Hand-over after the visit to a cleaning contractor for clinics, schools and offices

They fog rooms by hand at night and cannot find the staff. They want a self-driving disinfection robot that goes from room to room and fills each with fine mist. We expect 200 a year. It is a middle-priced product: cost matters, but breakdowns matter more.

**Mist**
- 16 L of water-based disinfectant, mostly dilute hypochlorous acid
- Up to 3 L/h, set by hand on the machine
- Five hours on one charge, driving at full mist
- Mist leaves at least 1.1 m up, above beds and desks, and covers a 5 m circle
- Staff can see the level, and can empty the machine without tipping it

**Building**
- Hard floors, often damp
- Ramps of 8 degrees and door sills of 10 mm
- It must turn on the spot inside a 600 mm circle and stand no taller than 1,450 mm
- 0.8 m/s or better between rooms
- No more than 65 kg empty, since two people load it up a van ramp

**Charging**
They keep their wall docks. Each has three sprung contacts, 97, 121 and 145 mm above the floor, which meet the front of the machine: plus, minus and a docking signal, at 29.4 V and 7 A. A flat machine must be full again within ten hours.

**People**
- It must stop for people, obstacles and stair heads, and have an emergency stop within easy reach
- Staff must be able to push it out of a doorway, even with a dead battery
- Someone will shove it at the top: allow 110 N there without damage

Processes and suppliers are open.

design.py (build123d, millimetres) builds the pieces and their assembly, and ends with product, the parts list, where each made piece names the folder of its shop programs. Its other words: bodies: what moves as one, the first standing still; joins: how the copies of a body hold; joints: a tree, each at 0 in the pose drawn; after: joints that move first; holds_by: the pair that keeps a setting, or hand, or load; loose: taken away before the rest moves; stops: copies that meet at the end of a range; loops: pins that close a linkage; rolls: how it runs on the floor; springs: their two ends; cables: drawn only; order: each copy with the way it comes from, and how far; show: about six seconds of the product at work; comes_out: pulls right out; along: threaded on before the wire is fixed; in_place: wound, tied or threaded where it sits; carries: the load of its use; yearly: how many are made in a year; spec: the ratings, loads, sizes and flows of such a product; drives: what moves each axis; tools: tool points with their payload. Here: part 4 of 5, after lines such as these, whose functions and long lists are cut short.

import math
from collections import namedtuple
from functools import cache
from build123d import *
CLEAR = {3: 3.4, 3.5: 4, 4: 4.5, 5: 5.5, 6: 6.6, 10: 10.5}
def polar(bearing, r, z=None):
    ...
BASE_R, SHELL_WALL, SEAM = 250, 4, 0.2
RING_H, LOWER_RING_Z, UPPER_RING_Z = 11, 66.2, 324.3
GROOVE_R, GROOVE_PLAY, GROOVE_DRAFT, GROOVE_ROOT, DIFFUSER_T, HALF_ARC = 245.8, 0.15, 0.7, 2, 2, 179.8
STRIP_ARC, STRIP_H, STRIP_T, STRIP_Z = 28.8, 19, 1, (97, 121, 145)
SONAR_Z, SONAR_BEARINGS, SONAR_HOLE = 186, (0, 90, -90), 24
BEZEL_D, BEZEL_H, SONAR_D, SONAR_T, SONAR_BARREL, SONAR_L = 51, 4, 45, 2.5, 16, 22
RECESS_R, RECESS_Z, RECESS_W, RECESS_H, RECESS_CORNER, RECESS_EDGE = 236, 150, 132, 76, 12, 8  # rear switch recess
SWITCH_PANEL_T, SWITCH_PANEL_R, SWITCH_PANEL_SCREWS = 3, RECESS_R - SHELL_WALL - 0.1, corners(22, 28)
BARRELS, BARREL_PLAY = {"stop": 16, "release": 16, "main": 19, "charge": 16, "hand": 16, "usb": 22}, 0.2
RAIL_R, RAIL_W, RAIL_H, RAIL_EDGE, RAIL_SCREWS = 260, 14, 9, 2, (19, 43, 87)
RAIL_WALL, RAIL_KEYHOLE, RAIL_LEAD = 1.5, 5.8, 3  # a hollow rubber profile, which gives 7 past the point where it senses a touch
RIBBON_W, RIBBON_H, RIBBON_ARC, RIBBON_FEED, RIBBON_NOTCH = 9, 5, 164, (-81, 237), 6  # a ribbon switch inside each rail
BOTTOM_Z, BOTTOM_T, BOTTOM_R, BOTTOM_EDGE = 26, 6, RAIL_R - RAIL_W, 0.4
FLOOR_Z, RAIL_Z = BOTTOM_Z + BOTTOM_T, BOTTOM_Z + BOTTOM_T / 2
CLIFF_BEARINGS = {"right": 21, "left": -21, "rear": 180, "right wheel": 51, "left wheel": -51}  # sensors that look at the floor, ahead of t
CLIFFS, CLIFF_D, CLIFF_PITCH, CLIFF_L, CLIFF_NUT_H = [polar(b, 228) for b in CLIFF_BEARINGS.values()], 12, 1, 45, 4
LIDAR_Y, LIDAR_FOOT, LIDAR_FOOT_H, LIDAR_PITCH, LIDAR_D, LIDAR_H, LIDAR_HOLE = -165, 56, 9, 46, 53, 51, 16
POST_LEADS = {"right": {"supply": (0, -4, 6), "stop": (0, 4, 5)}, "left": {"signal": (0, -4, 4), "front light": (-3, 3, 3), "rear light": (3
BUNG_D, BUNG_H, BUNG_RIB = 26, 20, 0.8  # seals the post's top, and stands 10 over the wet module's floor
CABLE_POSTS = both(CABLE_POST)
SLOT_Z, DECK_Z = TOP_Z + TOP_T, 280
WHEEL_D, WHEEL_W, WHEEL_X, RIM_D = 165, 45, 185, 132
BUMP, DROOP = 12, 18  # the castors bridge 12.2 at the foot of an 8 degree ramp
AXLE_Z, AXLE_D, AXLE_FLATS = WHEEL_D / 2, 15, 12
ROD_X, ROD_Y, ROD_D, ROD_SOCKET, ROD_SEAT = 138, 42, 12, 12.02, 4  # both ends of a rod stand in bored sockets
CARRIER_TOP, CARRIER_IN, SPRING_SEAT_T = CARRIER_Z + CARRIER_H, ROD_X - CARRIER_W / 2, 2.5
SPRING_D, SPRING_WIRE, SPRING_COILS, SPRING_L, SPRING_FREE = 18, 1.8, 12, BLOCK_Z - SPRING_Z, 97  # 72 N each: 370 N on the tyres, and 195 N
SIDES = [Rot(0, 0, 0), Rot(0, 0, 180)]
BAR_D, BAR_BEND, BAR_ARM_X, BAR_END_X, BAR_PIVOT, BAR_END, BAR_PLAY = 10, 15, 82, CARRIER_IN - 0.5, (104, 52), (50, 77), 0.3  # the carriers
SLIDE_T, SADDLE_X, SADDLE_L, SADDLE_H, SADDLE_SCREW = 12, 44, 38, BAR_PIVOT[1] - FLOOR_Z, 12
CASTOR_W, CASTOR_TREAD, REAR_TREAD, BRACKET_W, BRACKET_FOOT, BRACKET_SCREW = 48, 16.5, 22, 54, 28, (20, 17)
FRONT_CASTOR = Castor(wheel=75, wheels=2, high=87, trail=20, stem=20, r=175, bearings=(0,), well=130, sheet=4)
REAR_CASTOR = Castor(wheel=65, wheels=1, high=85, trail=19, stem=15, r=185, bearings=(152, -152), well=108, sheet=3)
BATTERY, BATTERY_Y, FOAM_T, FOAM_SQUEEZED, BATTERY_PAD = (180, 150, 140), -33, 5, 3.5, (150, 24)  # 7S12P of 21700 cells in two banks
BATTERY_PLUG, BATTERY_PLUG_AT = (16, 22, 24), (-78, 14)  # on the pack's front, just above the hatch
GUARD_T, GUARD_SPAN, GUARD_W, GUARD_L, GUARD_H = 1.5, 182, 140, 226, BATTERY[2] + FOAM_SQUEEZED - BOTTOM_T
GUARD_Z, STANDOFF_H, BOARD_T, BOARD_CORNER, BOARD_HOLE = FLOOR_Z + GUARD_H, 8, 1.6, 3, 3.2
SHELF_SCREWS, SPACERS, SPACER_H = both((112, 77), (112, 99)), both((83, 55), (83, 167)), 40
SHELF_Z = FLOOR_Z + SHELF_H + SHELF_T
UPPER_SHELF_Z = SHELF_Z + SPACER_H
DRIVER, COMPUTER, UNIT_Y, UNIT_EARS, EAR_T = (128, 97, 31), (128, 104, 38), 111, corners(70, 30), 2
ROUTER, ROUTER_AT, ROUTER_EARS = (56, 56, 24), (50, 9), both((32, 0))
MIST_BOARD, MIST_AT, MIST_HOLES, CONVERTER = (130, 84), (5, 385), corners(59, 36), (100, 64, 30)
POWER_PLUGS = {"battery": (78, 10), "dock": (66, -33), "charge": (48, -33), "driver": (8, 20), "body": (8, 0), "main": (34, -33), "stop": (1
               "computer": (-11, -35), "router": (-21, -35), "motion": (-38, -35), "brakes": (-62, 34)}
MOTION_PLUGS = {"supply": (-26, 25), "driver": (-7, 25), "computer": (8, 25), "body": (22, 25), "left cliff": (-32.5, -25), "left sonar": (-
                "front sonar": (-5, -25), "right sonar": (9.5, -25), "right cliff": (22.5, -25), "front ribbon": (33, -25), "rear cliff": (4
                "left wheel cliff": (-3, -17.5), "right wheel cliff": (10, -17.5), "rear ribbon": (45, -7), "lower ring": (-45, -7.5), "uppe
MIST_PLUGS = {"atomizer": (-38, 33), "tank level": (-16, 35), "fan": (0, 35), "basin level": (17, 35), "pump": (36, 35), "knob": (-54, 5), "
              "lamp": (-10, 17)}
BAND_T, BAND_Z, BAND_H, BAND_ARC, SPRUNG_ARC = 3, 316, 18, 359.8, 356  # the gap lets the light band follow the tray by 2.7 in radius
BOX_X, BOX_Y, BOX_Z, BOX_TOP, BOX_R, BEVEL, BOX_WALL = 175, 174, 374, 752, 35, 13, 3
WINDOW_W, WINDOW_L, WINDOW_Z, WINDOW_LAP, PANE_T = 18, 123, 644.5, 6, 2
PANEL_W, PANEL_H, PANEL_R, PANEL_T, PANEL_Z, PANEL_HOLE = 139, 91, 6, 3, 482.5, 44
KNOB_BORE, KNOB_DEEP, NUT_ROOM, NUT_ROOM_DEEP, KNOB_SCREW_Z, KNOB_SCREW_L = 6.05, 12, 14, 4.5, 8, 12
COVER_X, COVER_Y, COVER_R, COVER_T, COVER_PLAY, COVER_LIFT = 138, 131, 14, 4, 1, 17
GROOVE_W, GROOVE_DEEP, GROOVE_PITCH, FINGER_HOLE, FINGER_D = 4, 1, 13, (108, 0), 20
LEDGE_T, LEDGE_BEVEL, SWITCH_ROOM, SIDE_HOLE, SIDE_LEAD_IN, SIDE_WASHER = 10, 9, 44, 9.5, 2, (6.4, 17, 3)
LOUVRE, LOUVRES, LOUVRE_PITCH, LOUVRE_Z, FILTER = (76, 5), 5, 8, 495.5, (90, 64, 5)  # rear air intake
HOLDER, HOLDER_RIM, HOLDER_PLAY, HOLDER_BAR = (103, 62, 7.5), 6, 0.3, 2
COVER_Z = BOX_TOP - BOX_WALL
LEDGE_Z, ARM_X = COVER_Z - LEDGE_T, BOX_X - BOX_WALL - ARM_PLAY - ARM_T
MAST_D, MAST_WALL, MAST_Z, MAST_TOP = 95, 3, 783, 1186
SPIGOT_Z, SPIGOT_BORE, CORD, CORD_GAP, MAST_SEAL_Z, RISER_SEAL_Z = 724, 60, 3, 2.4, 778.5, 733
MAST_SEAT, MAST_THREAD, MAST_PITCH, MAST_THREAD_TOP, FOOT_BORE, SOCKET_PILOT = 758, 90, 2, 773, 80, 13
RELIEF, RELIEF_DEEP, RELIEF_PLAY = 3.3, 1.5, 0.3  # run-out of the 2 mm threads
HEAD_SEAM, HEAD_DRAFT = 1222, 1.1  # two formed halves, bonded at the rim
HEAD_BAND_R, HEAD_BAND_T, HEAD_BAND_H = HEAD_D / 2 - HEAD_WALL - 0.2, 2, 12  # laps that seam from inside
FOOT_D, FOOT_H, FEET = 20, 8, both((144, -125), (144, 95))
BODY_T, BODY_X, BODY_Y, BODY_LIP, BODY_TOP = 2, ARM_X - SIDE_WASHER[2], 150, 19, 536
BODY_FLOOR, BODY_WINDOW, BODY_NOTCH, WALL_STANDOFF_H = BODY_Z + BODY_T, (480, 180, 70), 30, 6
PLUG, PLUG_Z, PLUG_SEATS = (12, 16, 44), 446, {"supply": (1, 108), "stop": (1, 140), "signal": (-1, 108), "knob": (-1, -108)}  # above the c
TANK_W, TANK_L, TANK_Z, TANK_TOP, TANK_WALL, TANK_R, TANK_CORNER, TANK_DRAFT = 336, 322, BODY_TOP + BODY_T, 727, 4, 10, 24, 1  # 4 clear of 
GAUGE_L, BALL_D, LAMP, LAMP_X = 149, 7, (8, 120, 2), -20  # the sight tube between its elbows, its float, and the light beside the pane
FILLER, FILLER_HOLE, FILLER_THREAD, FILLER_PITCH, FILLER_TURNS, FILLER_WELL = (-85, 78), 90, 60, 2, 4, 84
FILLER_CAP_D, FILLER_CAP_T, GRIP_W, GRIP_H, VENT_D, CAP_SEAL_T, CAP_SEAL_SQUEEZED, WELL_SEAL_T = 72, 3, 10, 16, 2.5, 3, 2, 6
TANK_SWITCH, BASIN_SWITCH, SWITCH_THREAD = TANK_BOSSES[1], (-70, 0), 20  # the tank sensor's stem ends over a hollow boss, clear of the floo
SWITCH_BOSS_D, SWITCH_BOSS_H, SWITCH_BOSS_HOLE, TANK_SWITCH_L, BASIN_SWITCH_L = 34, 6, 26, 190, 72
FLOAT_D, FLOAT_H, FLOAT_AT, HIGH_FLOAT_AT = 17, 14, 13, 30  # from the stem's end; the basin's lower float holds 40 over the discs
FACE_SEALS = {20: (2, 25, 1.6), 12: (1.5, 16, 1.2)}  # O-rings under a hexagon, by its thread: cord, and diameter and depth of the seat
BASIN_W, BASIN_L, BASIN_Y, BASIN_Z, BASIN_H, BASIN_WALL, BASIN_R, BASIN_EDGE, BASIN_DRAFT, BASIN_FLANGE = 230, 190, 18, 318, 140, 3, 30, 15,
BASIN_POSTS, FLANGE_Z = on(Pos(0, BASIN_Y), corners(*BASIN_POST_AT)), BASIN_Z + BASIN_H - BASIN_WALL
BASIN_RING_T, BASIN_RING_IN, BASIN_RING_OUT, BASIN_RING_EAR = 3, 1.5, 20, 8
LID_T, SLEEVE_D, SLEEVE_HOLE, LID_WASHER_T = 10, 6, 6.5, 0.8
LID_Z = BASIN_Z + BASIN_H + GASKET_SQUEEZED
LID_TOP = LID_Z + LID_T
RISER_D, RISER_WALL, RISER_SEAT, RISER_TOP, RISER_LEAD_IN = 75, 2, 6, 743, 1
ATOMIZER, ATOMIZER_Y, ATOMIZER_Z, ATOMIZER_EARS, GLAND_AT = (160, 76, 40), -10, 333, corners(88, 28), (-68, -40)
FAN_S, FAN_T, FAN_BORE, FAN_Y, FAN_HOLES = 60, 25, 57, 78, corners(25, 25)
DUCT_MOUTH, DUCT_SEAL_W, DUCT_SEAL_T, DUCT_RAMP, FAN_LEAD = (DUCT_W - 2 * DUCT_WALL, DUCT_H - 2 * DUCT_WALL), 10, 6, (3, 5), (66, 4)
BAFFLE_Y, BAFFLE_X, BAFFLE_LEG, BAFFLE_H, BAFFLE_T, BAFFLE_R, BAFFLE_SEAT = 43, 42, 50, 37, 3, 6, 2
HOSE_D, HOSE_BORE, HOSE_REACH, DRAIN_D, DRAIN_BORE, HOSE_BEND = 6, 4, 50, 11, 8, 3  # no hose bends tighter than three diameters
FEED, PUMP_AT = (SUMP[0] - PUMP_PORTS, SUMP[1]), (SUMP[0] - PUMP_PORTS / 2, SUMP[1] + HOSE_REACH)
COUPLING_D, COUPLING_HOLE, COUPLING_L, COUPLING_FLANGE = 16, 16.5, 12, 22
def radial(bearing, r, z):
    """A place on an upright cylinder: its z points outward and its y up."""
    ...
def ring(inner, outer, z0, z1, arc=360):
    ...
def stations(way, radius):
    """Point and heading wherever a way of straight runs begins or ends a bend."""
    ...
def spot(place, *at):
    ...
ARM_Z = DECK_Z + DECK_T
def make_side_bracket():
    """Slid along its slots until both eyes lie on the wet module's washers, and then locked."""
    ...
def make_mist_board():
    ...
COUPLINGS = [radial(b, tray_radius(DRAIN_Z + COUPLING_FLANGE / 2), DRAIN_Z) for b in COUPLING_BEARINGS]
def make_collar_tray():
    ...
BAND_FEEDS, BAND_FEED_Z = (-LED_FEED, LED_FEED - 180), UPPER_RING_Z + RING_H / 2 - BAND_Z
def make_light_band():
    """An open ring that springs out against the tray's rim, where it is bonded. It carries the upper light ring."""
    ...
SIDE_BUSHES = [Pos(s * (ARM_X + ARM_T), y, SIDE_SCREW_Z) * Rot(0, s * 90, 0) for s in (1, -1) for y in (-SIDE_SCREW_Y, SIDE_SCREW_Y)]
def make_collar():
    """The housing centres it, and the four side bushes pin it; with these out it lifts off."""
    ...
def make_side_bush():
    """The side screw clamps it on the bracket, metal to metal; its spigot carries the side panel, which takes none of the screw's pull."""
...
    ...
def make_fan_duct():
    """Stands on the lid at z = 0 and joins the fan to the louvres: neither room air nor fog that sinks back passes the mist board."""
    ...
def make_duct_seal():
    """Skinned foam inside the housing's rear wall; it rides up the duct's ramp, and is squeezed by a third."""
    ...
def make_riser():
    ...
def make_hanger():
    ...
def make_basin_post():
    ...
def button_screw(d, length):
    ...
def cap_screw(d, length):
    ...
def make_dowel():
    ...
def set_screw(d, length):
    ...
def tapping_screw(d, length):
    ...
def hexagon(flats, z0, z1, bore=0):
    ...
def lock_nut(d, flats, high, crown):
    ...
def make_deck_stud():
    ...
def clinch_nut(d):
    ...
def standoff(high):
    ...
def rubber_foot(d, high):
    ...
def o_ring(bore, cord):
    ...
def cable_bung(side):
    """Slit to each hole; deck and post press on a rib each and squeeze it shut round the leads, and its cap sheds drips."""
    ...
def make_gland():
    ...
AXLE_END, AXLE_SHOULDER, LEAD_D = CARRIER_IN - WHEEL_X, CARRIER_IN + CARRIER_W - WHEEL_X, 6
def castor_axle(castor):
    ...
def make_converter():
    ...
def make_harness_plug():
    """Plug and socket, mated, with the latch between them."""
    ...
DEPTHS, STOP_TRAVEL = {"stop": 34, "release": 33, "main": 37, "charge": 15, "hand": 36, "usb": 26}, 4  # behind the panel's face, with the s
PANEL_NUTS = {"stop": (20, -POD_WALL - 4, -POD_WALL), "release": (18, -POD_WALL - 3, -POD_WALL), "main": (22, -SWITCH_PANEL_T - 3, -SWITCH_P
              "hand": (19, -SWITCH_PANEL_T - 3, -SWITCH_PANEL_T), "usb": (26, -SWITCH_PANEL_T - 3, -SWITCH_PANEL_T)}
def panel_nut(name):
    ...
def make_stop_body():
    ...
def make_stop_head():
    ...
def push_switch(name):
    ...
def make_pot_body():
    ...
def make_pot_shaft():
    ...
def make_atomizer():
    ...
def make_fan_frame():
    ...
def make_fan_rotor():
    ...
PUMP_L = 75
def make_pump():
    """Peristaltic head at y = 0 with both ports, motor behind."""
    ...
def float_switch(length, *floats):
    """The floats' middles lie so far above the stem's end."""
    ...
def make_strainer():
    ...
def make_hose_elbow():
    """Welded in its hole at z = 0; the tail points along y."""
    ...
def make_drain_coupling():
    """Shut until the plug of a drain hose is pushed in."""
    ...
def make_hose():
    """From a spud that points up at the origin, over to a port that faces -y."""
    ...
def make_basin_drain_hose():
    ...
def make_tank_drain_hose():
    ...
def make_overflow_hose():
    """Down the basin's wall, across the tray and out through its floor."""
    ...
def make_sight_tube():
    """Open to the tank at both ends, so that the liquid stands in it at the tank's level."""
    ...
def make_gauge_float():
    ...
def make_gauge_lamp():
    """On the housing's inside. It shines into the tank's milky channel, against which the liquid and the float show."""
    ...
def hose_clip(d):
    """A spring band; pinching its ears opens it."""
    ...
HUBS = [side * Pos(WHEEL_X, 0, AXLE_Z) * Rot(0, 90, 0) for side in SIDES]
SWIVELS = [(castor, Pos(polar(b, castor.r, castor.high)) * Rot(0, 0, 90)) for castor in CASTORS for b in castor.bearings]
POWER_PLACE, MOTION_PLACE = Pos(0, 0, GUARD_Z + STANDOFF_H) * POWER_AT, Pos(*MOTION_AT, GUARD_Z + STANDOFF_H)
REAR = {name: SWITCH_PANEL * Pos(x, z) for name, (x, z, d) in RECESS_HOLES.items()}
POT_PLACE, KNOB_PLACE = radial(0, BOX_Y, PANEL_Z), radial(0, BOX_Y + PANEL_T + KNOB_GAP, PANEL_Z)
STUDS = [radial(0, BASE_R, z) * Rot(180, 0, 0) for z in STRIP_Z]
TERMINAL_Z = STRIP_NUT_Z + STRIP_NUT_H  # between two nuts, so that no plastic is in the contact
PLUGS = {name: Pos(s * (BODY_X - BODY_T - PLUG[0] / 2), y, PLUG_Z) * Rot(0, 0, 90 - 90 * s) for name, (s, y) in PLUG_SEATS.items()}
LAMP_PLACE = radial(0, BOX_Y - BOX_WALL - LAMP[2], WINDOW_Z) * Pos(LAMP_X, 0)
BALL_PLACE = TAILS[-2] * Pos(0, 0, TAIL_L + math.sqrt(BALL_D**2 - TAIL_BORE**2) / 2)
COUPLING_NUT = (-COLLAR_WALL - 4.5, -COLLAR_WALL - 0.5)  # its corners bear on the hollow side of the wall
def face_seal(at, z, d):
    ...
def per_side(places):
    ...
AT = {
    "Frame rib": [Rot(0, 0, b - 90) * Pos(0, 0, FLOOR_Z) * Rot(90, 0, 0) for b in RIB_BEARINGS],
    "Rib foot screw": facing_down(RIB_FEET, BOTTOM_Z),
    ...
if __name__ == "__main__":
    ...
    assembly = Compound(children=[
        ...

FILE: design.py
        Pos(*CABLE_POSTS[1], ARM_Z) * cable_bung("left"),  # Left cable bung-1
        *[at * make_deck_stud() for at in AT["Deck stud"]],  # Deck stud
        *[at * make_side_bracket() for at in per_side([Pos(0, 0, ARM_Z)])],  # Side bracket
        *[at * ring(2.65, 5, 0, 1) for at in AT["Bracket washer"]],  # Bracket washer
        *[at * lock_nut(5, 8, 4.7, 6.2) for at in AT["Bracket nut"]],  # Bracket nut
        Location() * make_collar_tray(),  # Collar tray-1
        *[at * button_screw(4, 8) for at in AT["Tray screw"]],  # Tray screw
        *[at * make_dowel() for at in AT["Dowel"]],  # Dowel
        *[at * make_drain_coupling() for at in COUPLINGS],  # Drain coupling
        *[at * hexagon(20, *COUPLING_NUT, COUPLING_D) for at in COUPLINGS],  # Drain coupling nut
        Pos(0, 0, BAND_Z) * make_light_band(),  # Light band-1
        Location() * make_collar(),  # Collar-1
        *[at * ring(SIDE_WASHER[0] / 2, SIDE_WASHER[1] / 2, 0, SIDE_WASHER[2]) for at in AT["Side washer"]],  # Side washer
        *[at * make_side_bush() for at in SIDE_BUSHES],  # Side bush
        *[at * cap_screw(5, 20) for at in AT["Side screw"]],  # Side screw
        Location() * make_body_frame(),  # Body frame-1
        *[at * clinch_nut(5) for at in AT["Side nut"]],  # Side nut
        *[at * make_harness_plug() for at in AT["Harness plug"]],  # Harness plug
        *[at * clinch_nut(4) for at in AT["Lip nut"]],  # Lip nut
        *[at * standoff(WALL_STANDOFF_H) for at in AT["Wall standoff"]],  # Wall standoff
        *[at * rubber_foot(FOOT_D, FOOT_H) for at in AT["Body foot"]],  # Body foot
        MIST_PLACE * make_mist_board(),  # Mist board-1
        *[at * button_screw(3, 6) for at in AT["Mist board screw"]],  # Mist board screw
        CONVERTER_PLACE * make_converter(),  # Converter-1
        *[at * button_screw(3, 6) for at in AT["Converter screw"]],  # Converter screw
        *[at * make_basin_post() for at in AT["Basin post"]],  # Basin post
        *[at * button_screw(6, 12) for at in AT["Basin post screw"]],  # Basin post screw
        Pos(0, 0, FLANGE_Z - BASIN_RING_T) * make_basin_ring(),  # Basin ring-1
        *[at * clinch_nut(4) for at in AT["Ring nut"]],  # Ring nut
        *[at * button_screw(6, 12) for at in AT["Ring screw"]],  # Ring screw
        Pos(0, 0, LID_Z) * make_basin_lid(),  # Basin lid-1
        *[at * ring(CLEAR[4] / 2, SLEEVE_D / 2, 0, LID_TOP - FLANGE_Z) for at in AT["Lid sleeve"]],  # Lid sleeve
        *[at * ring(2.15, 4.5, 0, LID_WASHER_T) for at in AT["Lid washer"]],  # Lid washer

        Pos(0, 0, LID_TOP - RISER_SEAT) * make_riser(),  # Riser-1
        Pos(0, 0, LID_Z + BAFFLE_SEAT - BAFFLE_H) * make_baffle(),  # Baffle-1
        *[at * make_hanger() for at in AT["Hanger"]],  # Hanger
        Pos(0, ATOMIZER_Y, ATOMIZER_Z) * make_atomizer(),  # Atomizer-1
        *[at * tapping_screw(3.5, 13) for at in AT["Atomizer screw"]],  # Atomizer screw
        face_seal(GLAND_AT, LID_TOP, GLAND_THREAD) * o_ring(GLAND_THREAD, FACE_SEALS[GLAND_THREAD][0]),  # Gland seal-1
        Pos(*GLAND_AT, LID_TOP) * make_gland(),  # Gland-1
        *[at * o_ring(SWITCH_THREAD, FACE_SEALS[SWITCH_THREAD][0]) for at in AT["Switch seal"]],  # Switch seal
        Pos(*BASIN_SWITCH, LID_TOP) * float_switch(BASIN_SWITCH_L, FLOAT_AT, HIGH_FLOAT_AT),  # Basin level switch-1
        Pos(0, FAN_Y, LID_TOP) * make_fan_frame(),  # Fan frame-1
        Pos(0, FAN_Y, LID_TOP) * make_fan_rotor(),  # Fan rotor-1
        *[at * tapping_screw(3.5, 32) for at in AT["Fan screw"]],  # Fan screw
        Pos(0, 0, LID_TOP) * make_fan_duct(),  # Fan duct-1
        *[at * tapping_screw(3.5, 9.5) for at in AT["Duct screw"]],  # Duct screw
        radial(180, BOX_Y - BOX_WALL - DUCT_SEAL_T, LOUVRE_Z) * make_duct_seal(),  # Duct seal-1
        Pos(*PUMP_AT, LID_TOP) * make_pump(),  # Pump-1
        *[at * tapping_screw(3.5, 9.5) for at in AT["Pump screw"]],  # Pump screw
        Pos(0, 0, BASIN_Z + BASIN_H) * make_basin_gasket(),  # Basin gasket-1
        Pos(0, 0, BASIN_Z) * make_basin(),  # Basin-1
        *[at * button_screw(4, 25) for at in AT["Basin screw"]],  # Basin screw
        *[at * make_hose_spud() for at in AT["Hose spud"]],  # Hose spud
        *[at * make_hose() for at in AT["Hose"]],  # Hose
        *[at * hose_clip(HOSE_D) for at in AT["Hose clip"]],  # Hose clip
        *[at * make_hose_elbow() for at in AT["Hose elbow"]],  # Hose elbow
        Location() * make_basin_drain_hose(),  # Basin drain hose-1
        Location() * make_tank_drain_hose(),  # Tank drain hose-1
        Location() * make_overflow_hose(),  # Overflow hose-1
        *[at * hose_clip(DRAIN_D) for at in AT["Drain clip"]],  # Drain clip
        Pos(0, 0, BODY_TOP) * make_tank_shelf(),  # Tank shelf-1
        *[at * button_screw(4, 8) for at in AT["Tank shelf screw"]],  # Tank shelf screw
        Location() * make_tank(),  # Tank-1
        Location() * make_sight_tube(),  # Sight tube-1
        BALL_PLACE * make_gauge_float(),  # Gauge float-1
        LAMP_PLACE * make_gauge_lamp(),  # Gauge lamp-1
        Pos(*FILLER, TANK_TOP) * make_filler_neck(),  # Filler neck-1
        Pos(*FILLER, TANK_TOP + FILLER_LEDGE) * make_strainer(),  # Strainer-1
        Pos(*FILLER, TANK_TOP + CAP_SEAL_SQUEEZED) * make_filler_cap(),  # Filler cap-1
        Pos(*FILLER, TANK_TOP + CAP_SEAL_SQUEEZED - CAP_SEAL_T) * make_filler_seal(),  # Filler seal-1
        Pos(*TANK_SWITCH, TANK_TOP) * make_switch_boss(),  # Switch boss-1
        Pos(*TANK_SWITCH, TANK_TOP + SWITCH_BOSS_H) * float_switch(TANK_SWITCH_L, FLOAT_AT),  # Tank level switch-1
        Location() * make_housing_wrap(),  # Housing wrap-1
        *[at * make_side_panel() for at in SIDES],  # Side panel
        Pos(0, 0, LEDGE_Z) * make_ledge(),  # Ledge-1
        *[at * make_seam_strip() for at in AT["Seam strip"]],  # Seam strip
        Pos(*FILLER, LEDGE_Z - WELL_SEAL_T) * make_well_seal(),  # Well seal-1
        *[at * make_tank_pad() for at in AT["Tank pad"]],  # Tank pad
        radial(0, BOX_Y - BOX_WALL - PANE_T, WINDOW_Z) * make_level_window(),  # Level window-1
        radial(180, BOX_Y, LOUVRE_Z) * make_filter_holder(),  # Filter holder-1
        radial(180, BOX_Y, LOUVRE_Z + HOLDER_RIM + (FILTER[1] - HOLDER[1]) / 2) * make_air_filter(),  # Air filter-1
        Location() * make_stop_pod(),  # Stop pod-1
        *[at * tapping_screw(3.5, 13) for at in AT["Pod screw"]],  # Pod screw
        POD["stop"] * make_stop_body(),  # Stop button-1
        POD["stop"] * make_stop_head(),  # Stop button head-1
        POD["stop"] * panel_nut("stop"),  # Stop button nut-1
        POD["release"] * push_switch("release"),  # Brake release button-1
        POD["release"] * panel_nut("release"),  # Brake release button nut-1
        POT_PLACE * make_control_panel(),  # Control panel-1
        POT_PLACE * make_pot_body(),  # Potentiometer-1
        POT_PLACE * make_pot_shaft(),  # Potentiometer shaft-1
        POT_PLACE * hexagon(10, PANEL_T, PANEL_T + 2.5, 7),  # Potentiometer nut-1
        KNOB_PLACE * make_knob(),  # Knob-1
        KNOB_PLACE * KNOB_SCREW * set_screw(3, KNOB_SCREW_L),  # Knob screw-1
        *[at * make_top_cover() for at in per_side([Pos(0, 0, COVER_Z)])],  # Top cover
        Pos(0, 0, COVER_Z) * make_plinth(),  # Plinth-1
        Location() * make_mast_socket(),  # Mast socket-1
        Location() * make_badge(),  # Badge-1
        *[at * tapping_screw(3.5, 25) for at in AT["Socket screw"]],  # Socket screw
        Pos(0, 0, RISER_SEAL_Z) * o_ring(66, CORD),  # Riser seal-1
        Pos(0, 0, MAST_SEAL_Z) * o_ring(90, CORD),  # Mast seal-1
        Pos(0, 0, MAST_Z) * make_mast(),  # Mast-1
        Location() * make_mast_foot(),  # Mast foot-1
        Pos(0, 0, MAST_TOP) * make_head_neck(),  # Head neck-1
        Location() * make_head_bowl(),  # Head bowl-1
        Pos(0, 0, HEAD_SEAM - HEAD_BAND_H / 2) * make_head_band(),  # Head band-1
        Location() * make_head_dome(),  # Head dome-1
    ])


# ---------------------------------------------------------------- product
X, Y, Z = (1, 0, 0), (0, 1, 0), (0, 0, 1)
LEFT, FRONT, DOWN = (-1, 0, 0), (0, -1, 0), (0, 0, -1)
LEAD_BEND = 3.4
MAIN_LEAD_D = 7  # from the battery and to the motor driver: two thin-wall cores of 4 mm2, ISO 6722
WHITE, DARK, FRAME_PAINT, NATURAL = "#f4f4f4 plastic", "#4a4a4c plastic", "#3c3c3e paint", "#e4e2d8 plastic"
HUB_MOTOR = "hub servo motor 6.5 inch, 24 V 150 W, 6 N m, Hall sensors and 1024-line encoder, spring-applied brake 6 N m with cable hand release, 24 V 9 W to lift, 2.3 W to hold"
LIDAR = "lidar scanner 360 degrees on its brushless motor, 56 x 56 x 51, 5 V 2 W"
STOP = "emergency stop switch for a 16.2 hole, mushroom 30, latching, twist to release, 2 NC, 3 A"
POT = "rotary potentiometer 16 mm, 10k linear, D shaft 15, M7"
FAN = "axial fan with brushless motor, 60 x 60 x 25, 24 V 2 W, 38 m3/h, IP55"
COUPLING = "panel quick coupling M16 with shut-off valve, tail 8, PP and FKM"
DRAIN_HOSE = "EPDM hose 8 x 11"
TWIN_CASTOR = f"hooded twin castor, {FRONT_CASTOR.wheel} mm wheels, {FRONT_CASTOR.high} high, M10 stem, 40 kg"
SINGLE_CASTOR = f"swivel castor, polyurethane wheel {REAR_CASTOR.wheel} x {REAR_TREAD} on ball bearings, {REAR_CASTOR.high} high, M10 stem, 40 kg"


def made(material, finish, *names, **more):
    return {name: {"folder": name.lower().replace(" ", "_").replace("-", "_"), "material": material, "finish": finish, **more} for name in names}


def standard(size, *names, finish="stainless steel"):
    return {name: {"bought": size, "finish": finish} for name in names}


def unit(name, sold_as, material, finish, grams, *threads, **more):
    return {name: {"bought": sold_as, "material": material, "finish": finish, "grams": grams, **({"threads": list(threads)} if threads else {}), **more}}


def thread(male, d, pitch, z0, z1, at=(0, 0)):
    return {"male": male, "d": d, "pitch": pitch, "from": [*at, z0], "to": [*at, z1]}


def panel_unit(name, key, sold_as, material, finish, grams, z0, z1):
    """A switch or socket whose barrel is threaded from z0 to z1, and its nut."""
    return {**unit(name, sold_as, material, finish, grams[0], thread(True, BARRELS[key], 1, z0, z1)),
            **unit(name + " nut", sold_as, material, finish, grams[1], thread(False, BARRELS[key], 1, *PANEL_NUTS[key][1:]))}


def named(name, *numbers):
    return [f"{name}-{k}" for k in numbers or range(1, len(AT[name]) + 1)]


def of_side(name, side):
    """The copies of a piece that belong to the right (0) or left (1) wheel."""
    count = len(AT[name]) // 2
    return named(name)[side * count:(side + 1) * count]


def pairs(first, second, how):
    count = max(len(first), len(second))
    return [[first[k * len(first) // count], second[k * len(second) // count], how] for k in range(count)]


def put(copies, way=None, travel=40):
    return {"put": [copies] if isinstance(copies, str) else copies, **({"from": list(way), "travel": travel} if way else {})}


def axis_of(place):
    return tuple(round(v, 4) for v in Plane(place).z_dir)


def along_axes(name, travel=30):
    """Steps that bring each copy in along its own axis."""
    ways = {}
    for copy, place in zip(named(name), AT[name]):
        ways.setdefault(axis_of(place), []).append(copy)
    return [put(copies, way, travel) for way, copies in ways.items()]


def group(name, steps, way, travel):
    return [{"group": name, "steps": steps}, put("@" + name, way, travel)]


def cable(d, *way, start="frame", finish="black rubber", bend=LEAD_BEND):
    """A lead along straight runs, each corner bent to so many diameters. Up to the end of its first bend it moves with the body start."""
    points = [(start if k < 3 else "frame", *station) for k, station in enumerate(stations(way, bend * d))]
    points = [s for s, last in zip(points, [None] + points) if not last or (s[1] - last[1]).dot(s[2]) > 0.5]
    return {"d": d, "finish": finish, "through": [[body, [round(v, 1) for v in p], [round(v, 3) for v in t]] for body, p, t in points]}


def plug(place, at, rise):
    """A board's connector, and the corner that its lead takes so far above the board."""
    return [tuple((place * Pos(*at, BOARD_T + z)).position) for z in (0, rise)]


def power(name, z):
    return plug(POWER_PLACE, POWER_PLUGS[name], z - POWER_PLACE.position.Z - BOARD_T)


def motion(name, z, *via):
    """From the motion board's connector up to z, and on through further corners at that height."""
    return plug(MOTION_PLACE, MOTION_PLUGS[name], z - MOTION_PLACE.position.Z - BOARD_T) + [(*corner, z) for corner in via]


def mist(name, z=None):
    """From the mist board's connector, and up or down the wall to z."""
    way = plug(MIST_PLACE, MIST_PLUGS[name], 17.6)
    return way + [(*way[1][:2], z)] * (z is not None)


def up_post(name, z, riser, low):
    """From the height z in the base: down beside a cable post to a drip loop, and up through the post's bung."""
    post, (u, v, d) = next((post, leads[name]) for post, leads in zip(CABLE_POSTS, POST_LEADS.values()) if name in leads)
    return [(*riser, z), (*riser, low), (post[0] + u, post[1] + v, low), (post[0] + u, post[1] + v, ARM_Z + BUNG_H + LEAD_BEND * d + 2)]


def into_plug(name):
    return [spot(PLUGS[name], 0, 0, -20), spot(PLUGS[name], 0, 0)]


def from_plug(name, z):
    """Out of a harness plug's top, and up to z."""
    return [spot(PLUGS[name], 0, 0, PLUG[2]), spot(PLUGS[name], 0, 0, z - PLUG_Z)]


def side_port(size, side, y, z, out, top):
    """Down beside a cased unit from the height top, and into its side."""
    return [(side * out, y, top), (side * out, y, z), (side * size[0] / 2, y, z)]


def from_rear(name, y, z):
    at = (REAR[name] * Pos(0, 0, -DEPTHS[name])).position
    return [tuple(at), (at.X, y, at.Z), (at.X, y, z)]


SIDE_NAMES = ("right", "left")
CASTOR_PARTS = {"front castor": ["Front castor stem-1", "Front castor hood-1", *named("Front castor wheel")],
                **{f"{side} rear castor": [f"Castor {part}-{k}" for part in ("stem", "fork", "wheel")] for k, side in enumerate(SIDE_NAMES, 1)}}
CASTOR_WHEELS = {f"{name} wheel {k}": copy for name, parts in CASTOR_PARTS.items() for k, copy in enumerate(parts[2:], 1)}
ON_CARRIER = ("Carrier", "Ball bush", "Spring washer", "Axle cap", "Cap screw", "Bar fork", "Fork screw")
DRAIN_HOSES = ["Basin drain hose-1", "Tank drain hose-1", "Overflow hose-1"]
BAR_RISE, BAR_ARM = BAR_END[1] - BAR_PIVOT[1], math.dist(BAR_PIVOT, BAR_END)
BAR_SWING = [round(math.degrees(math.asin(BAR_RISE / BAR_ARM) - math.asin((BAR_RISE + lift) / BAR_ARM)), 2) for lift in (BUMP, -DROOP)]
POD_AXIS = Vector(axis_of(POD_FACE))
LOWER_LIGHT, UPPER_LIGHT, SONAR_END = LOWER_RING_Z + RING_H / 2, UPPER_RING_Z + RING_H / 2, BASE_R + BEZEL_H - SONAR_T - SONAR_L
CLIFF_TOP, CLIFF_AT, GAP_Y = BOTTOM_Z + CLIFF_L, dict(zip(CLIFF_BEARINGS, CLIFFS)), (TANK_L / 2 + BOX_Y - BOX_WALL) / 2
DRIVER_PORT, MOTOR_PORT, COMPUTER_PORT, ROUTER_PORT = SHELF_Z + 23, SHELF_Z + 10, UPPER_SHELF_Z + 21, GUARD_Z + 14
BATTERY_LEAD, BOWDEN_X = (BATTERY_PLUG_AT[0], BATTERY_Y - BATTERY[1] / 2 - 14), WHEEL_X + AXLE_SHOULDER + 3
HAND_END, LAMP_END = spot(REAR["hand"], 0, 0, -DEPTHS["hand"]), spot(LAMP_PLACE, 0, -LAMP[1] / 2, 0.4)
STOP_END = spot(POD["stop"], 0, 0, -DEPTHS["stop"])
CABLES = [
    cable(MAIN_LEAD_D, *power("battery", 210), (*BATTERY_LEAD, 210), (*BATTERY_LEAD, BOTTOM_Z + BATTERY_PLUG_AT[1] + BATTERY_PLUG[2])),
    *[cable(3, spot(stud, 16, 0, TERMINAL_Z + 2.7), (48 - 6 * k, -240, z), (48 - 6 * k, -205, z), (48 - 6 * k, -205, 206),
            *[(x + 4 * (1 - k), y, top) for x, y, top in power("dock", 206)[::-1]]) for k, (stud, z) in enumerate(zip(STUDS, STRIP_Z))],
    cable(5, *from_rear("charge", 188, 211), *power("charge", 211)[::-1]),
    cable(3, *from_rear("main", 180, 210), *power("main", 210)[::-1]),
    cable(4, *from_rear("usb", 190, RECESS_Z)[:2], (-88, 190, COMPUTER_PORT), (-88, 140, COMPUTER_PORT), (-COMPUTER[0] / 2, 140, COMPUTER_PORT)),
    cable(MAIN_LEAD_D, *power("driver", 210), (-85, 5, 210), *side_port(DRIVER, -1, 72, DRIVER_PORT, 104, 210)),
    cable(3, *power("brakes", 212), *side_port(DRIVER, 1, 92, DRIVER_PORT, 102, 212)),
    *[cable(LEAD_D, (s * (WHEEL_X + AXLE_END), 0, AXLE_Z), (s * 99, 0, AXLE_Z), (s * 99, 55, MOTOR_PORT), (s * 102, 125, MOTOR_PORT), (s * DRIVER[0] / 2, 125, MOTOR_PORT), start=f"{side} carrier")
      for s, side in zip((1, -1), SIDE_NAMES)],
    # The hand release's Bowden cables enter the motors between carrier and wheel
    *[cable(3, (s * BOWDEN_X, 0, AXLE_Z + 10), (s * BOWDEN_X, 0, 170), (s * 156, 70, 170), (s * 132, 184, HAND_END[2]), (s * 2, 168, HAND_END[2]), (s * 2, *HAND_END[1:]), start=f"{side} carrier", bend=8)
      for s, side in zip((1, -1), SIDE_NAMES)],
    cable(3, *power("computer", 212), *side_port(COMPUTER, 1, 72, COMPUTER_PORT, 80, 212)),
    cable(3, *power("router", 212), (*ROUTER_AT, 212), (*ROUTER_AT, GUARD_Z + GUARD_T + ROUTER[2])),
    cable(4, *power("motion", 201), *motion("supply", 201)[::-1]),
    cable(3, *motion("driver", 210), *side_port(DRIVER, -1, 96, DRIVER_PORT, 100, 210)),
    cable(4, *motion("computer", 200), *side_port(COMPUTER, -1, 112, COMPUTER_PORT, 86, 200)),
    cable(4, (0, LIDAR_Y, SLOT_Z), (0, LIDAR_Y, 202), *side_port(COMPUTER, 1, 104, COMPUTER_PORT, 86, 202)),
    cable(4, (ROUTER_AT[0] + ROUTER[0] / 2, 20, ROUTER_PORT), (94, 20, ROUTER_PORT), (94, 130, COMPUTER_PORT), (COMPUTER[0] / 2, 130, COMPUTER_PORT)),
    cable(3, *motion("front sonar", 206), polar(0, SONAR_END - 24, SONAR_Z), polar(0, SONAR_END, SONAR_Z)),
    *[cable(3, *motion(f"{side} sonar", z, *via), (s * 108, -15, z), (s * 170, -15, z), (s * 205, 0, SONAR_Z), (s * SONAR_END, 0, SONAR_Z))
      for s, side, z, *via in ((1, "right", 194, (15, -40)), (-1, "left", 200))],
    *[cable(3, *motion(f"{side} cliff", z, *via), (*CLIFF_AT[side], z), (*CLIFF_AT[side], CLIFF_TOP))  # the left ones go round the fuses and the battery's plug
      for side, z, *via in (("right", 197), ("left", 200, (-90, -55)), ("right wheel", 198), ("left wheel", 205, (-80, -35)))],
    cable(3, *motion("rear cliff", 203), (22, 190, 203), (22, 190, 100), (*CLIFF_AT["rear"], 88), (*CLIFF_AT["rear"], CLIFF_TOP)),
    *[cable(2, *motion(f"{end} ribbon", z), polar(b, RIBBON_FEED[1], low), polar(b, RIBBON_FEED[1], RAIL_Z), polar(b, RAIL_R - RAIL_WALL - RIBBON_W, RAIL_Z))
      for end, b, z, low in (("front", RIBBON_FEED[0], 202, 180), ("rear", RIBBON_FEED[0] + 180, 197, 197))],
    *[cable(3, *motion("lower ring", z), (-106, polar(b, 226)[1], z), polar(b, 226, z), polar(b, 226, LOWER_LIGHT), polar(b, GROOVE_R, LOWER_LIGHT)) for b, z in zip(BAND_FEEDS, (196, 199))],
    *[cable(3, *motion("upper ring", z), *up_post(name, z, riser, low), (-140, 165, 318), (-185, 148, 322), polar(b, 220, UPPER_LIGHT), polar(b, GROOVE_R, UPPER_LIGHT))
      for b, name, z, riser, low in zip(BAND_FEEDS, ("front light", "rear light"), (196, 199), ((-138, 100), (-132, 92)), (150, 143))],
    cable(6, *power("body", 207), (0, -25, 207), *up_post("supply", 207, (122, 80), 146), *into_plug("supply")),
    cable(5, *power("stop", 208), *up_post("stop", 208, (136, 98), 140), *into_plug("stop")),
    cable(4, *motion("body", 205), *up_post("signal", 205, (-120, 86), 155), *into_plug("signal")),
    cable(6, *from_plug("supply", 512), (143, 40, 512), (143, 40, MIST_AT[1] + CONVERTER[1] / 2)),
    cable(5, (143, -20, MIST_AT[1] - CONVERTER[1] / 2), (143, -20, 305), *mist("supply", 305)[::-1]),
    cable(4, *from_plug("signal", 505), (-140, 80, 505), (-140, 88, mist("signal")[0][2]), *mist("signal")[::-1]),
    cable(5, *mist("atomizer", 518), (*GLAND_AT, 518), (*GLAND_AT, ATOMIZER_Z + ATOMIZER[2])),
    cable(3, *mist("tank level", 505), (TANK_SWITCH[0], -GAP_Y, 505), (TANK_SWITCH[0], -GAP_Y, 715), (TANK_SWITCH[0], -150, TANK_TOP + 8.5),
          (TANK_SWITCH[0], TANK_SWITCH[1] - 12, TANK_TOP + 8.5)),
    cable(3, *mist("fan", 492), (-95, FAN_LEAD[0], 492), (-70, FAN_LEAD[0], LID_TOP + 2), (-FAN_S / 2, FAN_LEAD[0], LID_TOP + 2)),
    cable(3, *mist("basin level", LID_TOP + 6), (BASIN_SWITCH[0], 30, LID_TOP + 6), (BASIN_SWITCH[0], BASIN_SWITCH[1] + 12, LID_TOP + 6)),
    cable(3, *mist("pump", 527), (-125, 100, 527), (PUMP_AT[0], 100, 527), (PUMP_AT[0], 100, LID_TOP + 25), (PUMP_AT[0], PUMP_AT[1] + PUMP_L, LID_TOP + 25)),
    cable(3, *mist("knob"), spot(PLUGS["knob"], 0, 0, -30), spot(PLUGS["knob"], 0, 0)),
    cable(3, *mist("lamp"), spot(PLUGS["knob"], 0, 4, -20), spot(PLUGS["knob"], 0, 4)),
    # The loops of the housing's leads let it be lifted until their plugs show
    cable(3, *from_plug("knob", 505), (-138, -160, 505), (-138, -160, 400), (0, -GAP_Y, 400), (0, -GAP_Y, 450), spot(POT_PLACE, 0, -17.5, -3.5)),
    cable(3, *from_plug("knob", 512), (-132, -160, 512), (-132, -160, 406), (LAMP_X, -GAP_Y, 406), (LAMP_X, -GAP_Y, 550), LAMP_END),
    cable(5, *from_plug("stop", 510), (128, 162, 510), (128, 162, 400), (70, GAP_Y, 400), (70, GAP_Y, 560), (STOP_END[0], GAP_Y, 610),
          (STOP_END[0], GAP_Y, STOP_END[2] - STOP_END[1] + GAP_Y), STOP_END),
    *[cable(1.5, spot(POD["release"], 0, y, -DEPTHS["release"]), spot(POD["release"], 0, y, -41), spot(POD["stop"], 20, y, -41), spot(POD["stop"], math.sqrt(16 - y * y), y, -31)) for y in (-2.4, -0.8, 0.8, 2.4)],
]

product = {
    "name": "Autonomous mist disinfection robot",
    "yearly": 200,
    "pieces": {
        **made("mild steel S235", FRAME_PAINT, "Bottom plate", "Hoop", "Battery hatch", "Battery guard", "Lower shelf", "Upper shelf", "Deck", "Side bracket"),
        **made("structural steel S355", FRAME_PAINT, "Castor bracket", "Front castor bracket"),
        **made("steel C45", "zinc steel", "Anti-roll bar"),
        **made("acetal (POM)", "black plastic", "Bar saddle", "Bar fork"),
        **made("mild steel S235", "#58585a paint", "Top plate"),
        **made("aluminium 6061-T6", "aluminium", "Frame rib", "Lower block", "Upper block", "Carrier", "Axle cap", "Stop post", "Basin post"),
        **made("aluminium 6061-T6", "dark grey anodised aluminium", "Cable post"),
        **made("aluminium 6061-T6", "black anodised aluminium", "Side bush"),
        **made("free-cutting steel 11SMnPb30", "zinc steel", "Slot post"),
        **made("hardened shaft steel", "ground steel", "Guide rod"),
        **made("spring steel", "blackened steel", "Spring"),
        **made("aluminium 5052-H32", "aluminium", "Body frame", "Tank shelf", "Switch panel", "Basin ring"),
        **made("brass C260", "nickel", "Charging strip"),
        **made("ABS", WHITE, "Front shell", "Rear shell", "Collar tray", "Light band", "Collar", "Housing wrap", "Side panel", "Seam strip", "Ledge", "Head neck", "Head bowl", "Head band",
               "Head dome", "Knob"),

        **made("ABS", WHITE, "Mast socket", threads=[thread(False, MAST_THREAD, MAST_PITCH, MAST_SEAT + RELIEF, MAST_THREAD_TOP)]),
        **made("ABS", WHITE, "Mast foot", threads=[thread(True, MAST_THREAD, MAST_PITCH, MAST_SEAT, FOOT_LAND - RELIEF)]),
        **made("ABS", "#333335 plastic", "Top cover", "Plinth"),
        **made("PVC", WHITE, "Mast"),
        **made("rubber EPDM", "#4a4a4c rubber", "Rub rail"),
        **made("acrylic", "#12f0f0 plastic", "Diffuser"),
        **made("acrylic", DARK, "Control panel"),
        **made("acrylic", "#4a4a4c smoked plastic", "Level window"),
        **made("PA12", "#f4f4f4 paint", "Sonar bezel", "Badge", "Filter holder"),
        **made("PA12", "#f2c200 paint", "Stop pod"),
        **made("PA12", NATURAL, "Fan duct"),
        **made("PP", NATURAL, "Tank", "Basin", "Basin lid", "Baffle", "Riser", "Hanger", "Hose spud", "Switch boss"),
        **made("PP", NATURAL, "Filler neck", threads=[thread(False, FILLER_THREAD, FILLER_PITCH, FILLER_RUN_OUT, -FILLER_LEAD_IN)]),
        **made("PP", NATURAL, "Filler cap", threads=[thread(True, FILLER_THREAD, FILLER_PITCH, PLUG_END, -RELIEF)]),
        **made("foam", "black foam", "Battery pad", "Tank pad", "Air filter", "Duct seal"),
        **made("foam", "white foam", "Filler seal", "Well seal", "Basin gasket"),
        **made("FR4", "green", "Power board", "Motion board", "Mist board"),
        **unit("Hub stator", HUB_MOTOR, "steel", "zinc steel", 1400),
        **unit("Hub brake", HUB_MOTOR, "steel", "zinc steel", 350),
        **unit("Hub rotor", HUB_MOTOR, "aluminium", "aluminium", 1250),
        **unit("Hub bearing", HUB_MOTOR, "bearing steel", "ground steel", 30),
        **unit("Tyre", HUB_MOTOR, "rubber", "black rubber", 400),
        **unit("Front castor stem", TWIN_CASTOR, "zinc steel", "zinc steel", 26, thread(True, 10, 1.5, 0, FRONT_CASTOR.stem)),
        **unit("Front castor hood", TWIN_CASTOR, "pa6", "black plastic", 70),
        **unit("Front castor wheel", TWIN_CASTOR, "pa6", "black plastic", 42),
        **unit("Castor stem", SINGLE_CASTOR, "zinc steel", "zinc steel", 42, thread(True, 10, 1.5, 0, REAR_CASTOR.stem)),
        **unit("Castor fork", SINGLE_CASTOR, "zinc steel", "zinc steel", 85),
        **unit("Castor wheel", SINGLE_CASTOR, "pa6", "black plastic", 65),
        **unit("Droop pad", "self-adhesive rubber washer 13 x 25 x 3", "rubber", "black rubber", 1.3),
        **unit("Ball bush", "linear ball bush 12 x 21 x 57, long, 657 N", "bearing steel", "ground steel", 80),
        **unit("Battery", "lithium battery pack 24 V 60 Ah (7S NMC, 1512 Wh) with protection board and thermistor, 50 A peak, XT60 socket", "plastic", "#2458a6 plastic", 8000),
        **unit("Motor driver", "dual hub servo motor driver 20 to 48 V, 2 x 15 A, CAN, with enable input and terminals for the brakes", "aluminium", "black anodised aluminium", 400),
        **unit("Computer", "fanless ARM navigation computer 12 V 7 W with inertial sensor", "aluminium", "aluminium", 850),
        **unit("Router", "wireless router 5 V 2 W", "plastic", "light grey plastic", 60),
        **unit("Converter", "potted buck-boost converter, 18 to 36 V in, 24 V 10 A out, IP67", "aluminium", "aluminium", 400),
        **unit("Harness plug", "sealed in-line plug and socket, keyed, 6 poles of 13 A, on an adhesive mount", "pa6", "black plastic", 14),
        **unit("Lidar foot", LIDAR, "aluminium", "#a8a8aa paint", 55),
        **unit("Lidar head", LIDAR, "plastic", "#8c8c8e plastic", 50),
        **unit("Sonar", "ultrasonic range sensor 45 mm, 5 V 0.1 W", "plastic", DARK, 18),
        **unit("Cliff sensor", "optical sensor M12 x 45 with background suppression, set to 50 mm, 12 V 0.3 W", "nickel brass", "nickel", 22, thread(True, CLIFF_D, CLIFF_PITCH, 0, CLIFF_L - 10)),
        **unit("Cliff sensor nut", "sensor lock nut M12 x 1", "nickel brass", "nickel", 4.5, thread(False, CLIFF_D, CLIFF_PITCH, 0, CLIFF_NUT_H)),
        **unit("Ribbon", "ribbon switch 5 x 2 on a foam back 5 x 7, 730 long, closes at 5 N, with 8k2 end resistor", "foam", "black foam", 14),
        **unit("LED strip", "self-adhesive LED strip 8 mm, cyan, 12 V 2 W, polyurethane coated, 780 long", "polyurethane", "#12f0f0 plastic", 25),
        **unit("Gauge lamp", "self-adhesive LED strip 8 mm, white, 24 V 0.5 W, polyurethane coated, 120 long", "polyurethane", "white plastic", 3),
        **panel_unit("Stop button", "stop", STOP, "pa6", "black plastic", (10, 0.7), -9.5, -0.5),
        **unit("Stop button head", STOP, "pa6", "red plastic", 6),
        **panel_unit("Brake release button", "release", "momentary stainless push button for a 16.2 hole, 2 NO, 36 V 2 A", "stainless steel 304", "stainless steel", (14, 2), -16, 0),
        **panel_unit("Hand release", "hand", "twist-lock pull control for two Bowden cables, for a 16.2 hole", "zinc", "red plastic", (45, 2), -16, 0),
        **panel_unit("Main switch", "main", "latching stainless push switch for a 19.2 hole, 36 V 5 A", "stainless steel 304", "stainless steel", (22, 3), -16, 0),
        **panel_unit("Charging socket", "charge", "round charging socket GX16 for a 16.2 hole, 3 pins, 7 A", "zinc", "nickel", (12, 1.1), -SWITCH_PANEL_T, 11.5 - SWITCH_PANEL_T),
        **panel_unit("USB socket", "usb", "USB panel socket 22 mm", "nickel brass", "nickel", (18, 5), -14, 0),
        **unit("Potentiometer", POT, "zinc steel", "zinc steel", 6.5, thread(True, 7, 0.75, 1, 7)),
        **unit("Potentiometer shaft", POT, "aluminium", "aluminium", 1.3),
        **unit("Potentiometer nut", POT, "nickel brass", "nickel", 0.8, thread(False, 7, 0.75, PANEL_T, PANEL_T + 2.5)),
        **unit("Atomizer", "ultrasonic atomizer module, six discs 1.7 MHz, 24 V 170 W, 3 L/h, IP67", "stainless steel 316", "stainless steel", 1100),
        **unit("Fan frame", FAN, "pbt", "black plastic", 38),
        **unit("Fan rotor", FAN, "pbt", "dark grey plastic", 26),
        **unit("Pump", "peristaltic pump 24 V 5 W, 100 ml/min, FKM tube", "PP", "#2f6fb5 plastic", 140),
        **unit("Drain coupling", COUPLING, "PP", "white plastic", 8, thread(True, COUPLING_D, 1, -COUPLING_L, 0)),
        **unit("Drain coupling nut", COUPLING, "PP", "white plastic", 1, thread(False, COUPLING_D, 1, *COUPLING_NUT)),
        **unit("Hose elbow", "weld-in hose elbow for a 12 hole, tail 8, PP", "PP", NATURAL, 3),
        **unit("Basin level switch", "two-level float switch M20 x 72, 1 A contacts, PP", "PP", NATURAL, 19, thread(True, SWITCH_THREAD, 1.5, -12, 0)),
        **unit("Tank level switch", "reed-chain float level sensor M20 x 190, 10 mm steps, 10 to 190 ohms, PP", "PP", NATURAL, 22, thread(True, SWITCH_THREAD, 1.5, -12, 0)),
        **unit("Strainer", "filler strainer basket 45 x 50", "PP", NATURAL, 8),
        **unit("Hose", "FKM hose 4 x 6", "rubber FKM", "black rubber", 2, tube=HOSE_D),
        **unit("Basin drain hose", DRAIN_HOSE, "rubber EPDM", "black rubber", 7, tube=DRAIN_D),
        **unit("Tank drain hose", DRAIN_HOSE, "rubber EPDM", "black rubber", 17, tube=DRAIN_D),
        **unit("Overflow hose", DRAIN_HOSE, "rubber EPDM", "black rubber", 13, tube=DRAIN_D),
        **unit("Sight tube", "clear silicone hose 8 x 11", "silicone", "clear", 7, tube=DRAIN_D),
        **unit("Gauge float", "hollow float ball 7 mm, PP", "PP", "red plastic", 0.1, rattles=True),
        **unit("Hose clip", "spring band hose clip 6", "stainless spring steel 301", "stainless steel", 0.5),
        **unit("Drain clip", "spring band hose clip 11", "stainless spring steel 301", "stainless steel", 0.8),
        **unit("Strip stud", "brass weld stud M4 x 12", "brass C260", "brass", 1.4, thread(True, 4, 0.7, 0.8, 12)),
        **unit("Lid sleeve", "compression limiter for M4, 6 x 17", "stainless steel 304", "stainless steel", 1.7),
        **unit("Cable bush", "slit cable bush for a 22 mm hole, 19 bore, 10 long", "rubber", "black rubber", 1.5),
        **unit("Right cable bung", "slit multi-hole cable seal for a 22 mm hole, leads of 6 and 5", "rubber EPDM", "black rubber", 14),
        **unit("Left cable bung", "slit multi-hole cable seal for a 22 mm hole, leads of 4, 3 and 3", "rubber EPDM", "black rubber", 15),
        **unit("Side washer", "thick washer DIN 7349, 6.4 x 17 x 3", "stainless steel 304", "stainless steel", 4.6),
        **unit("Ring terminal", "ring terminal M4, 2.5 mm2", "copper", "tin", 1),
        **unit("Shelf spacer", "male-female hexagon standoff M4 x 40 + 6, brass", "brass C360", "brass", 13, thread(True, 4, 0.7, -6, 0), thread(False, 4, 0.7, SPACER_H - 10, SPACER_H)),
        **standard("ISO7089 M12", "Spring washer"),
        **standard("ISO7089 M5", "Bracket washer"),
        **standard("ISO7089 M4", "Lid washer"),
        **standard("ISO2338 6x20", "Dowel"),
        **standard("ISO4762 M5x45", "Saddle screw"),
        **standard("ISO7380 M6x16", "Rib foot screw", "Slot post screw", "Deck screw"),
        **standard("ISO7380 M6x12", "Rod foot screw", "Basin post screw", "Ring screw"),
        **standard("ISO7380 M5x20", "Fork screw"),
        **standard("ISO7380 M5x16", "Cap screw"),
        **standard("ISO4762 M5x20", "Side screw", finish="blackened steel"),
        **standard("ISO7380 M5x10", "Bracket screw"),
        **standard("ISO7380 M5x8", "Guard screw", "Shelf screw"),
        **standard("ISO7380 M4x25", "Basin screw"),
        **standard("ISO7380 M4x12", "Cable post screw", "Deck rear screw"),
        **standard("ISO7380 M4x8", "Tray screw", "Spacer screw", "Tank shelf screw"),
        **standard("ISO7380 M4x6", "Driver screw", "Computer screw"),
        **standard("ISO7380 M3x10", "Lidar screw", finish="blackened steel"),
        **standard("ISO7380 M3x6", "Board screw", "Mist board screw", "Converter screw"),
        **standard("ISO7380 M3x5", "Router screw"),
        **standard("ISO10642 M6x20", "Stop post screw", "Rod head screw", "Rib head screw"),
        **standard("ISO10642 M4x12", "Top plate screw", "Shell screw", finish="blackened steel"),
        **standard("ISO10642 M4x8", "Skirt screw", finish="blackened steel"),
        **standard("ISO10642 M4x10", "Hatch screw"),
        **standard("ISO7380 M3x8", "Rail screw", finish="blackened steel"),
        **standard("ISO10642 M3x8", "Switch panel screw"),
        **standard("ISO4026 M3x12", "Knob screw"),
        **standard("TAPPING 3.5x32", "Fan screw"),
        **standard("TAPPING 3.5x13", "Atomizer screw", "Pod screw"),
        **standard("TAPPING 3.5x9.5", "Pump screw", "Duct screw"),
        **standard("TAPPING 3.5x25", "Socket screw"),
        **standard("ISO7040 M10", "Castor nut"),
        **standard("ISO7040 M5", "Bracket nut"),
        **standard("STUD M5x16", "Deck stud"),
        **standard("ISO4032 M4", "Strip nut", "Terminal nut"),
        **standard("CLINCH M5", "Side nut"),
        **standard("CLINCH M4", "Lip nut", "Ring nut", "Lower shelf nut", "Upper shelf nut"),
        **standard("CLINCH M3", "Guard nut"),
        **standard("STANDOFF M3x8", "Guard standoff"),
        **standard("STANDOFF M3x6", "Wall standoff"),
        **standard("FOOT 16x3", "Bump pad", finish="black rubber"),
        **standard("FOOT 20x8", "Body foot", finish="black rubber"),
        **standard("ORING 66x3", "Riser seal", finish="black rubber FKM"),
        **standard("ORING 90x3", "Mast seal", finish="black rubber FKM"),
        **standard("ORING 20x2", "Switch seal", finish="black rubber FKM"),
        **standard("ORING 12x1.5", "Gland seal", finish="black rubber FKM"),
        **standard("GLAND M12", "Gland", finish="grey plastic"),
    },
    "bodies": {
        "frame": ["Bottom plate-1"],
        **{f"{side} carrier": [f"Hub stator-{k + 1}", f"Hub brake-{k + 1}", *[c for name in ON_CARRIER for c in of_side(name, k)]] for k, side in enumerate(SIDE_NAMES)},
        "anti-roll bar": ["Anti-roll bar-1"],
        **{f"{side} wheel": [f"Hub rotor-{k + 1}", f"Tyre-{k + 1}", *of_side("Hub bearing", k)] for k, side in enumerate(SIDE_NAMES)},
        **{name: [parts[1]] for name, parts in CASTOR_PARTS.items()},
        **{name: [copy] for name, copy in CASTOR_WHEELS.items()},
        **{f"{side} cover": [f"Top cover-{k + 1}"] for k, side in enumerate(SIDE_NAMES)},
        "lidar": ["Lidar head-1"],
        "fan": ["Fan rotor-1"],
        "knob": ["Potentiometer shaft-1", "Knob-1", "Knob screw-1"],
        "stop button": ["Stop button head-1"],
        "filler cap": ["Filler cap-1", "Filler seal-1"],
    },
    # Every screw and plain nut in a metal thread gets medium threadlocker, which no join names
    "joins": [
        ["Hoop-1", "Bottom plate-1", "weld"],  # MIG stitch welds inside the hoop
        *pairs(named("Lower block"), named("Guide rod"), "glue"),  # retaining compound
        *pairs(named("Droop pad"), named("Lower block"), "glue"),
        *pairs(named("Bump pad"), named("Stop post"), "glue"),
        *pairs(named("Battery pad"), ["Battery guard-1"], "glue"),
        *pairs(named("Guard standoff") + named("Guard nut"), ["Battery guard-1"], "press"),  # self-clinching, as are the next two
        *pairs(named("Lower shelf nut"), ["Lower shelf-1"], "press"),
        *pairs(named("Upper shelf nut"), ["Upper shelf-1"], "press"),
        *pairs(named("Strip stud"), named("Charging strip"), "weld"),  # capacitor-discharge studs
        *pairs(named("Charging strip"), ["Front shell-1"], "glue"),
        *pairs(named("Sonar bezel"), ["Front shell-1"], "snap"),
        *pairs(named("Sonar bezel", 2, 3), ["Rear shell-1"], "snap"),
        *pairs(named("Sonar"), named("Sonar bezel"), "glue"),
        *pairs(named("Ribbon"), named("Rub rail", 1, 2), "glue"),  # at both ends
        *pairs(named("LED strip", 1, 2, 3, 4), ["Front shell-1", "Rear shell-1", "Light band-1", "Light band-1"], "glue"),
        *pairs(named("Diffuser", 1, 2, 3, 4), named("LED strip", 1, 2, 3, 4), "glue"),
        ["Light band-1", "Collar tray-1", "glue"],
        *pairs(["Collar-1"], named("Diffuser", 3, 4), "rests"),
        ["Collar tray-1", "Deck-1", "glue"],  # bedded in sealant, so that nothing runs down the posts
        *pairs(named("Dowel") + named("Deck stud"), ["Deck-1"], "press"),  # the studs are self-clinching
        *pairs(named("Side nut") + named("Lip nut") + named("Wall standoff"), ["Body frame-1"], "press"),  # self-clinching
        *pairs(named("Ring nut"), ["Basin ring-1"], "press"),  # self-clinching
        *pairs([*named("Cable bush"), "Right cable bung-1", "Left cable bung-1"], ["Top plate-1", "Deck-1"], "press"),
        *pairs(named("Body foot") + named("Harness plug") + named("Side washer"), ["Body frame-1"], "glue"),
        *pairs(["Riser-1", "Baffle-1", *named("Hanger")], ["Basin lid-1"], "weld"),  # hot-gas welds
        *pairs(named("Hose spud"), ["Basin lid-1", "Tank-1"], "weld"),  # spin welds
        *pairs(named("Hose elbow"), ["Basin-1", "Tank-1", "Basin-1", "Tank-1", "Tank-1"], "weld"),  # hot-gas welds
        *pairs(["Filler neck-1", "Switch boss-1"], ["Tank-1"], "weld"),  # spin welds
        ["Tank-1", "Tank shelf-1", "rests"],
        *pairs(named("Hose") + DRAIN_HOSES + ["Sight tube-1"] * 2, named("Hose spud") + named("Hose elbow"), "press"),  # stretched over the tail
        *pairs(named("Hose clip"), named("Hose"), "clamp"),
        *pairs(named("Drain clip"), DRAIN_HOSES + DRAIN_HOSES[:2] + ["Sight tube-1"] * 2, "clamp"),
        *pairs(["Side panel-1", "Side panel-2", "Ledge-1", *named("Seam strip"), "Level window-1", "Gauge lamp-1", "Control panel-1", "Filter holder-1", "Duct seal-1"], ["Housing wrap-1"], "glue"),
        *pairs(named("Seam strip"), named("Side panel", 1, 2), "glue"),
        *pairs(named("Side panel", 1, 2), ["Ledge-1"], "glue"),
        ["Air filter-1", "Filter holder-1", "rests"],
        *pairs([*named("Tank pad"), "Well seal-1"], ["Ledge-1"], "glue"),
        ["Strainer-1", "Filler neck-1", "rests"],
        ["Badge-1", "Mast socket-1", "glue"],
        *pairs(["Mast-1", "Head bowl-1"], ["Head neck-1"], "glue"),
        ["Mast foot-1", "Mast-1", "glue"],
        ["Head dome-1", "Head bowl-1", "glue"],
        *pairs(["Head bowl-1", "Head dome-1"], ["Head band-1"], "glue"),
    ],
    "joints": [
        *[{"name": f"{side} spring", "type": "slide", "on": "frame", "moves": f"{side} carrier", "at": spot(turn, ROD_X, 0, AXLE_Z), "axis": Z, "range": [-DROOP, BUMP]}
          for side, turn in zip(SIDE_NAMES, SIDES)],
        *[{"name": f"{side} wheel", "type": "hinge", "on": f"{side} carrier", "moves": f"{side} wheel", "at": spot(hub, 0, 0), "axis": X} for side, hub in zip(SIDE_NAMES, HUBS)],
        {"name": "anti-roll bar", "type": "hinge", "on": "frame", "moves": "anti-roll bar", "at": [0, *BAR_PIVOT], "axis": X, "range": BAR_SWING},
        *[{"name": name, "type": "hinge", "on": "frame", "moves": name, "at": spot(place, 0, 0), "axis": Z} for name, (castor, place) in zip(CASTOR_PARTS, SWIVELS)],
        *[{"name": f"{name} wheel {k}", "type": "hinge", "on": name, "moves": f"{name} wheel {k}", "at": spot(place * castor_axle(castor), 0, 0), "axis": X}
          for name, (castor, place) in zip(CASTOR_PARTS, SWIVELS) for k in range(1, castor.wheels + 1)],
        {"name": "lidar", "type": "hinge", "on": "frame", "moves": "lidar", "at": [0, LIDAR_Y, SLOT_Z], "axis": Z},
        {"name": "fan", "type": "hinge", "on": "frame", "moves": "fan", "at": [0, FAN_Y, LID_TOP], "axis": Z},
        {"name": "knob", "type": "hinge", "on": "frame", "moves": "knob", "at": spot(POT_PLACE, 0, 0), "axis": Y, "range": [-240, 60], "holds_by": ["Potentiometer shaft-1", "Potentiometer-1"]},
        {"name": "stop button", "type": "slide", "on": "frame", "moves": "stop button", "at": spot(POD["stop"], 0, 0), "axis": tuple(-POD_AXIS), "range": [0, STOP_TRAVEL]},
        *[{"name": f"{side} cover", "type": "slide", "on": "frame", "moves": f"{side} cover", "at": spot(turn, *FINGER_HOLE, COVER_Z), "axis": axis_of(turn * Rot(0, COVER_LIFT, 0)),
           "range": [0, 120], "loose": True} for side, turn in zip(SIDE_NAMES, SIDES)],  # lifted up and outward, past the head
        {"name": "filler cap", "type": "screw", "on": "frame", "moves": "filler cap", "at": [*FILLER, TANK_TOP], "axis": Z, "pitch": FILLER_PITCH, "range": [0, 360 * (FILLER_TURNS + 1)],
         "comes_out": True, "after": {"left cover": 120}},
    ],
    "stops": [{"joint": f"{side} spring", "at": end, "between": [f"Carrier-{k + 1}", of_side(pad, k)[0]]}
              for k, side in enumerate(SIDE_NAMES) for end, pad in ((-DROOP, "Droop pad"), (BUMP, "Bump pad"))],
    "loops": [{"between": [f"{side} carrier", "anti-roll bar"], "type": "slot", "at": [s * (CARRIER_IN - SLIDE_T / 2), *BAR_END], "axis": X, "along": Y} for s, side in zip((1, -1), SIDE_NAMES)],
    "springs": [{"copy": copy, "from": [f"{SIDE_NAMES[k // 2]} carrier", spot(place, 0, 0)], "to": ["frame", spot(place, 0, 0, SPRING_L)]} for k, (copy, place) in enumerate(zip(named("Spring"), AT["Spring"]))],
    "rolls": {"along": FRONT, "wheels": [["right wheel", "Tyre-1"], ["left wheel", "Tyre-2"], *map(list, CASTOR_WHEELS.items())]},
    "drives": [
        *[{"joint": f"{side} wheel", "by": [f"Hub stator-{k + 1}", f"Hub rotor-{k + 1}"], "rated": 6, "peak": 15, "speed": 700, "brake": True} for k, side in enumerate(SIDE_NAMES)],
        {"joint": "lidar", "by": ["Lidar foot-1", "Lidar head-1"], "rated": 0.005, "peak": 0.015, "speed": 3600},
        {"joint": "fan", "by": ["Fan frame-1", "Fan rotor-1"], "rated": 0.002, "peak": 0.005, "speed": 27000},
    ],
    "tools": [{"on": "Tank-1", "at": [0, 0, (TANK_Z + TANK_TOP) / 2], "payload_kg": 16}],
    "carries": [{"on": ["Tank-1"], "newtons": 160}],
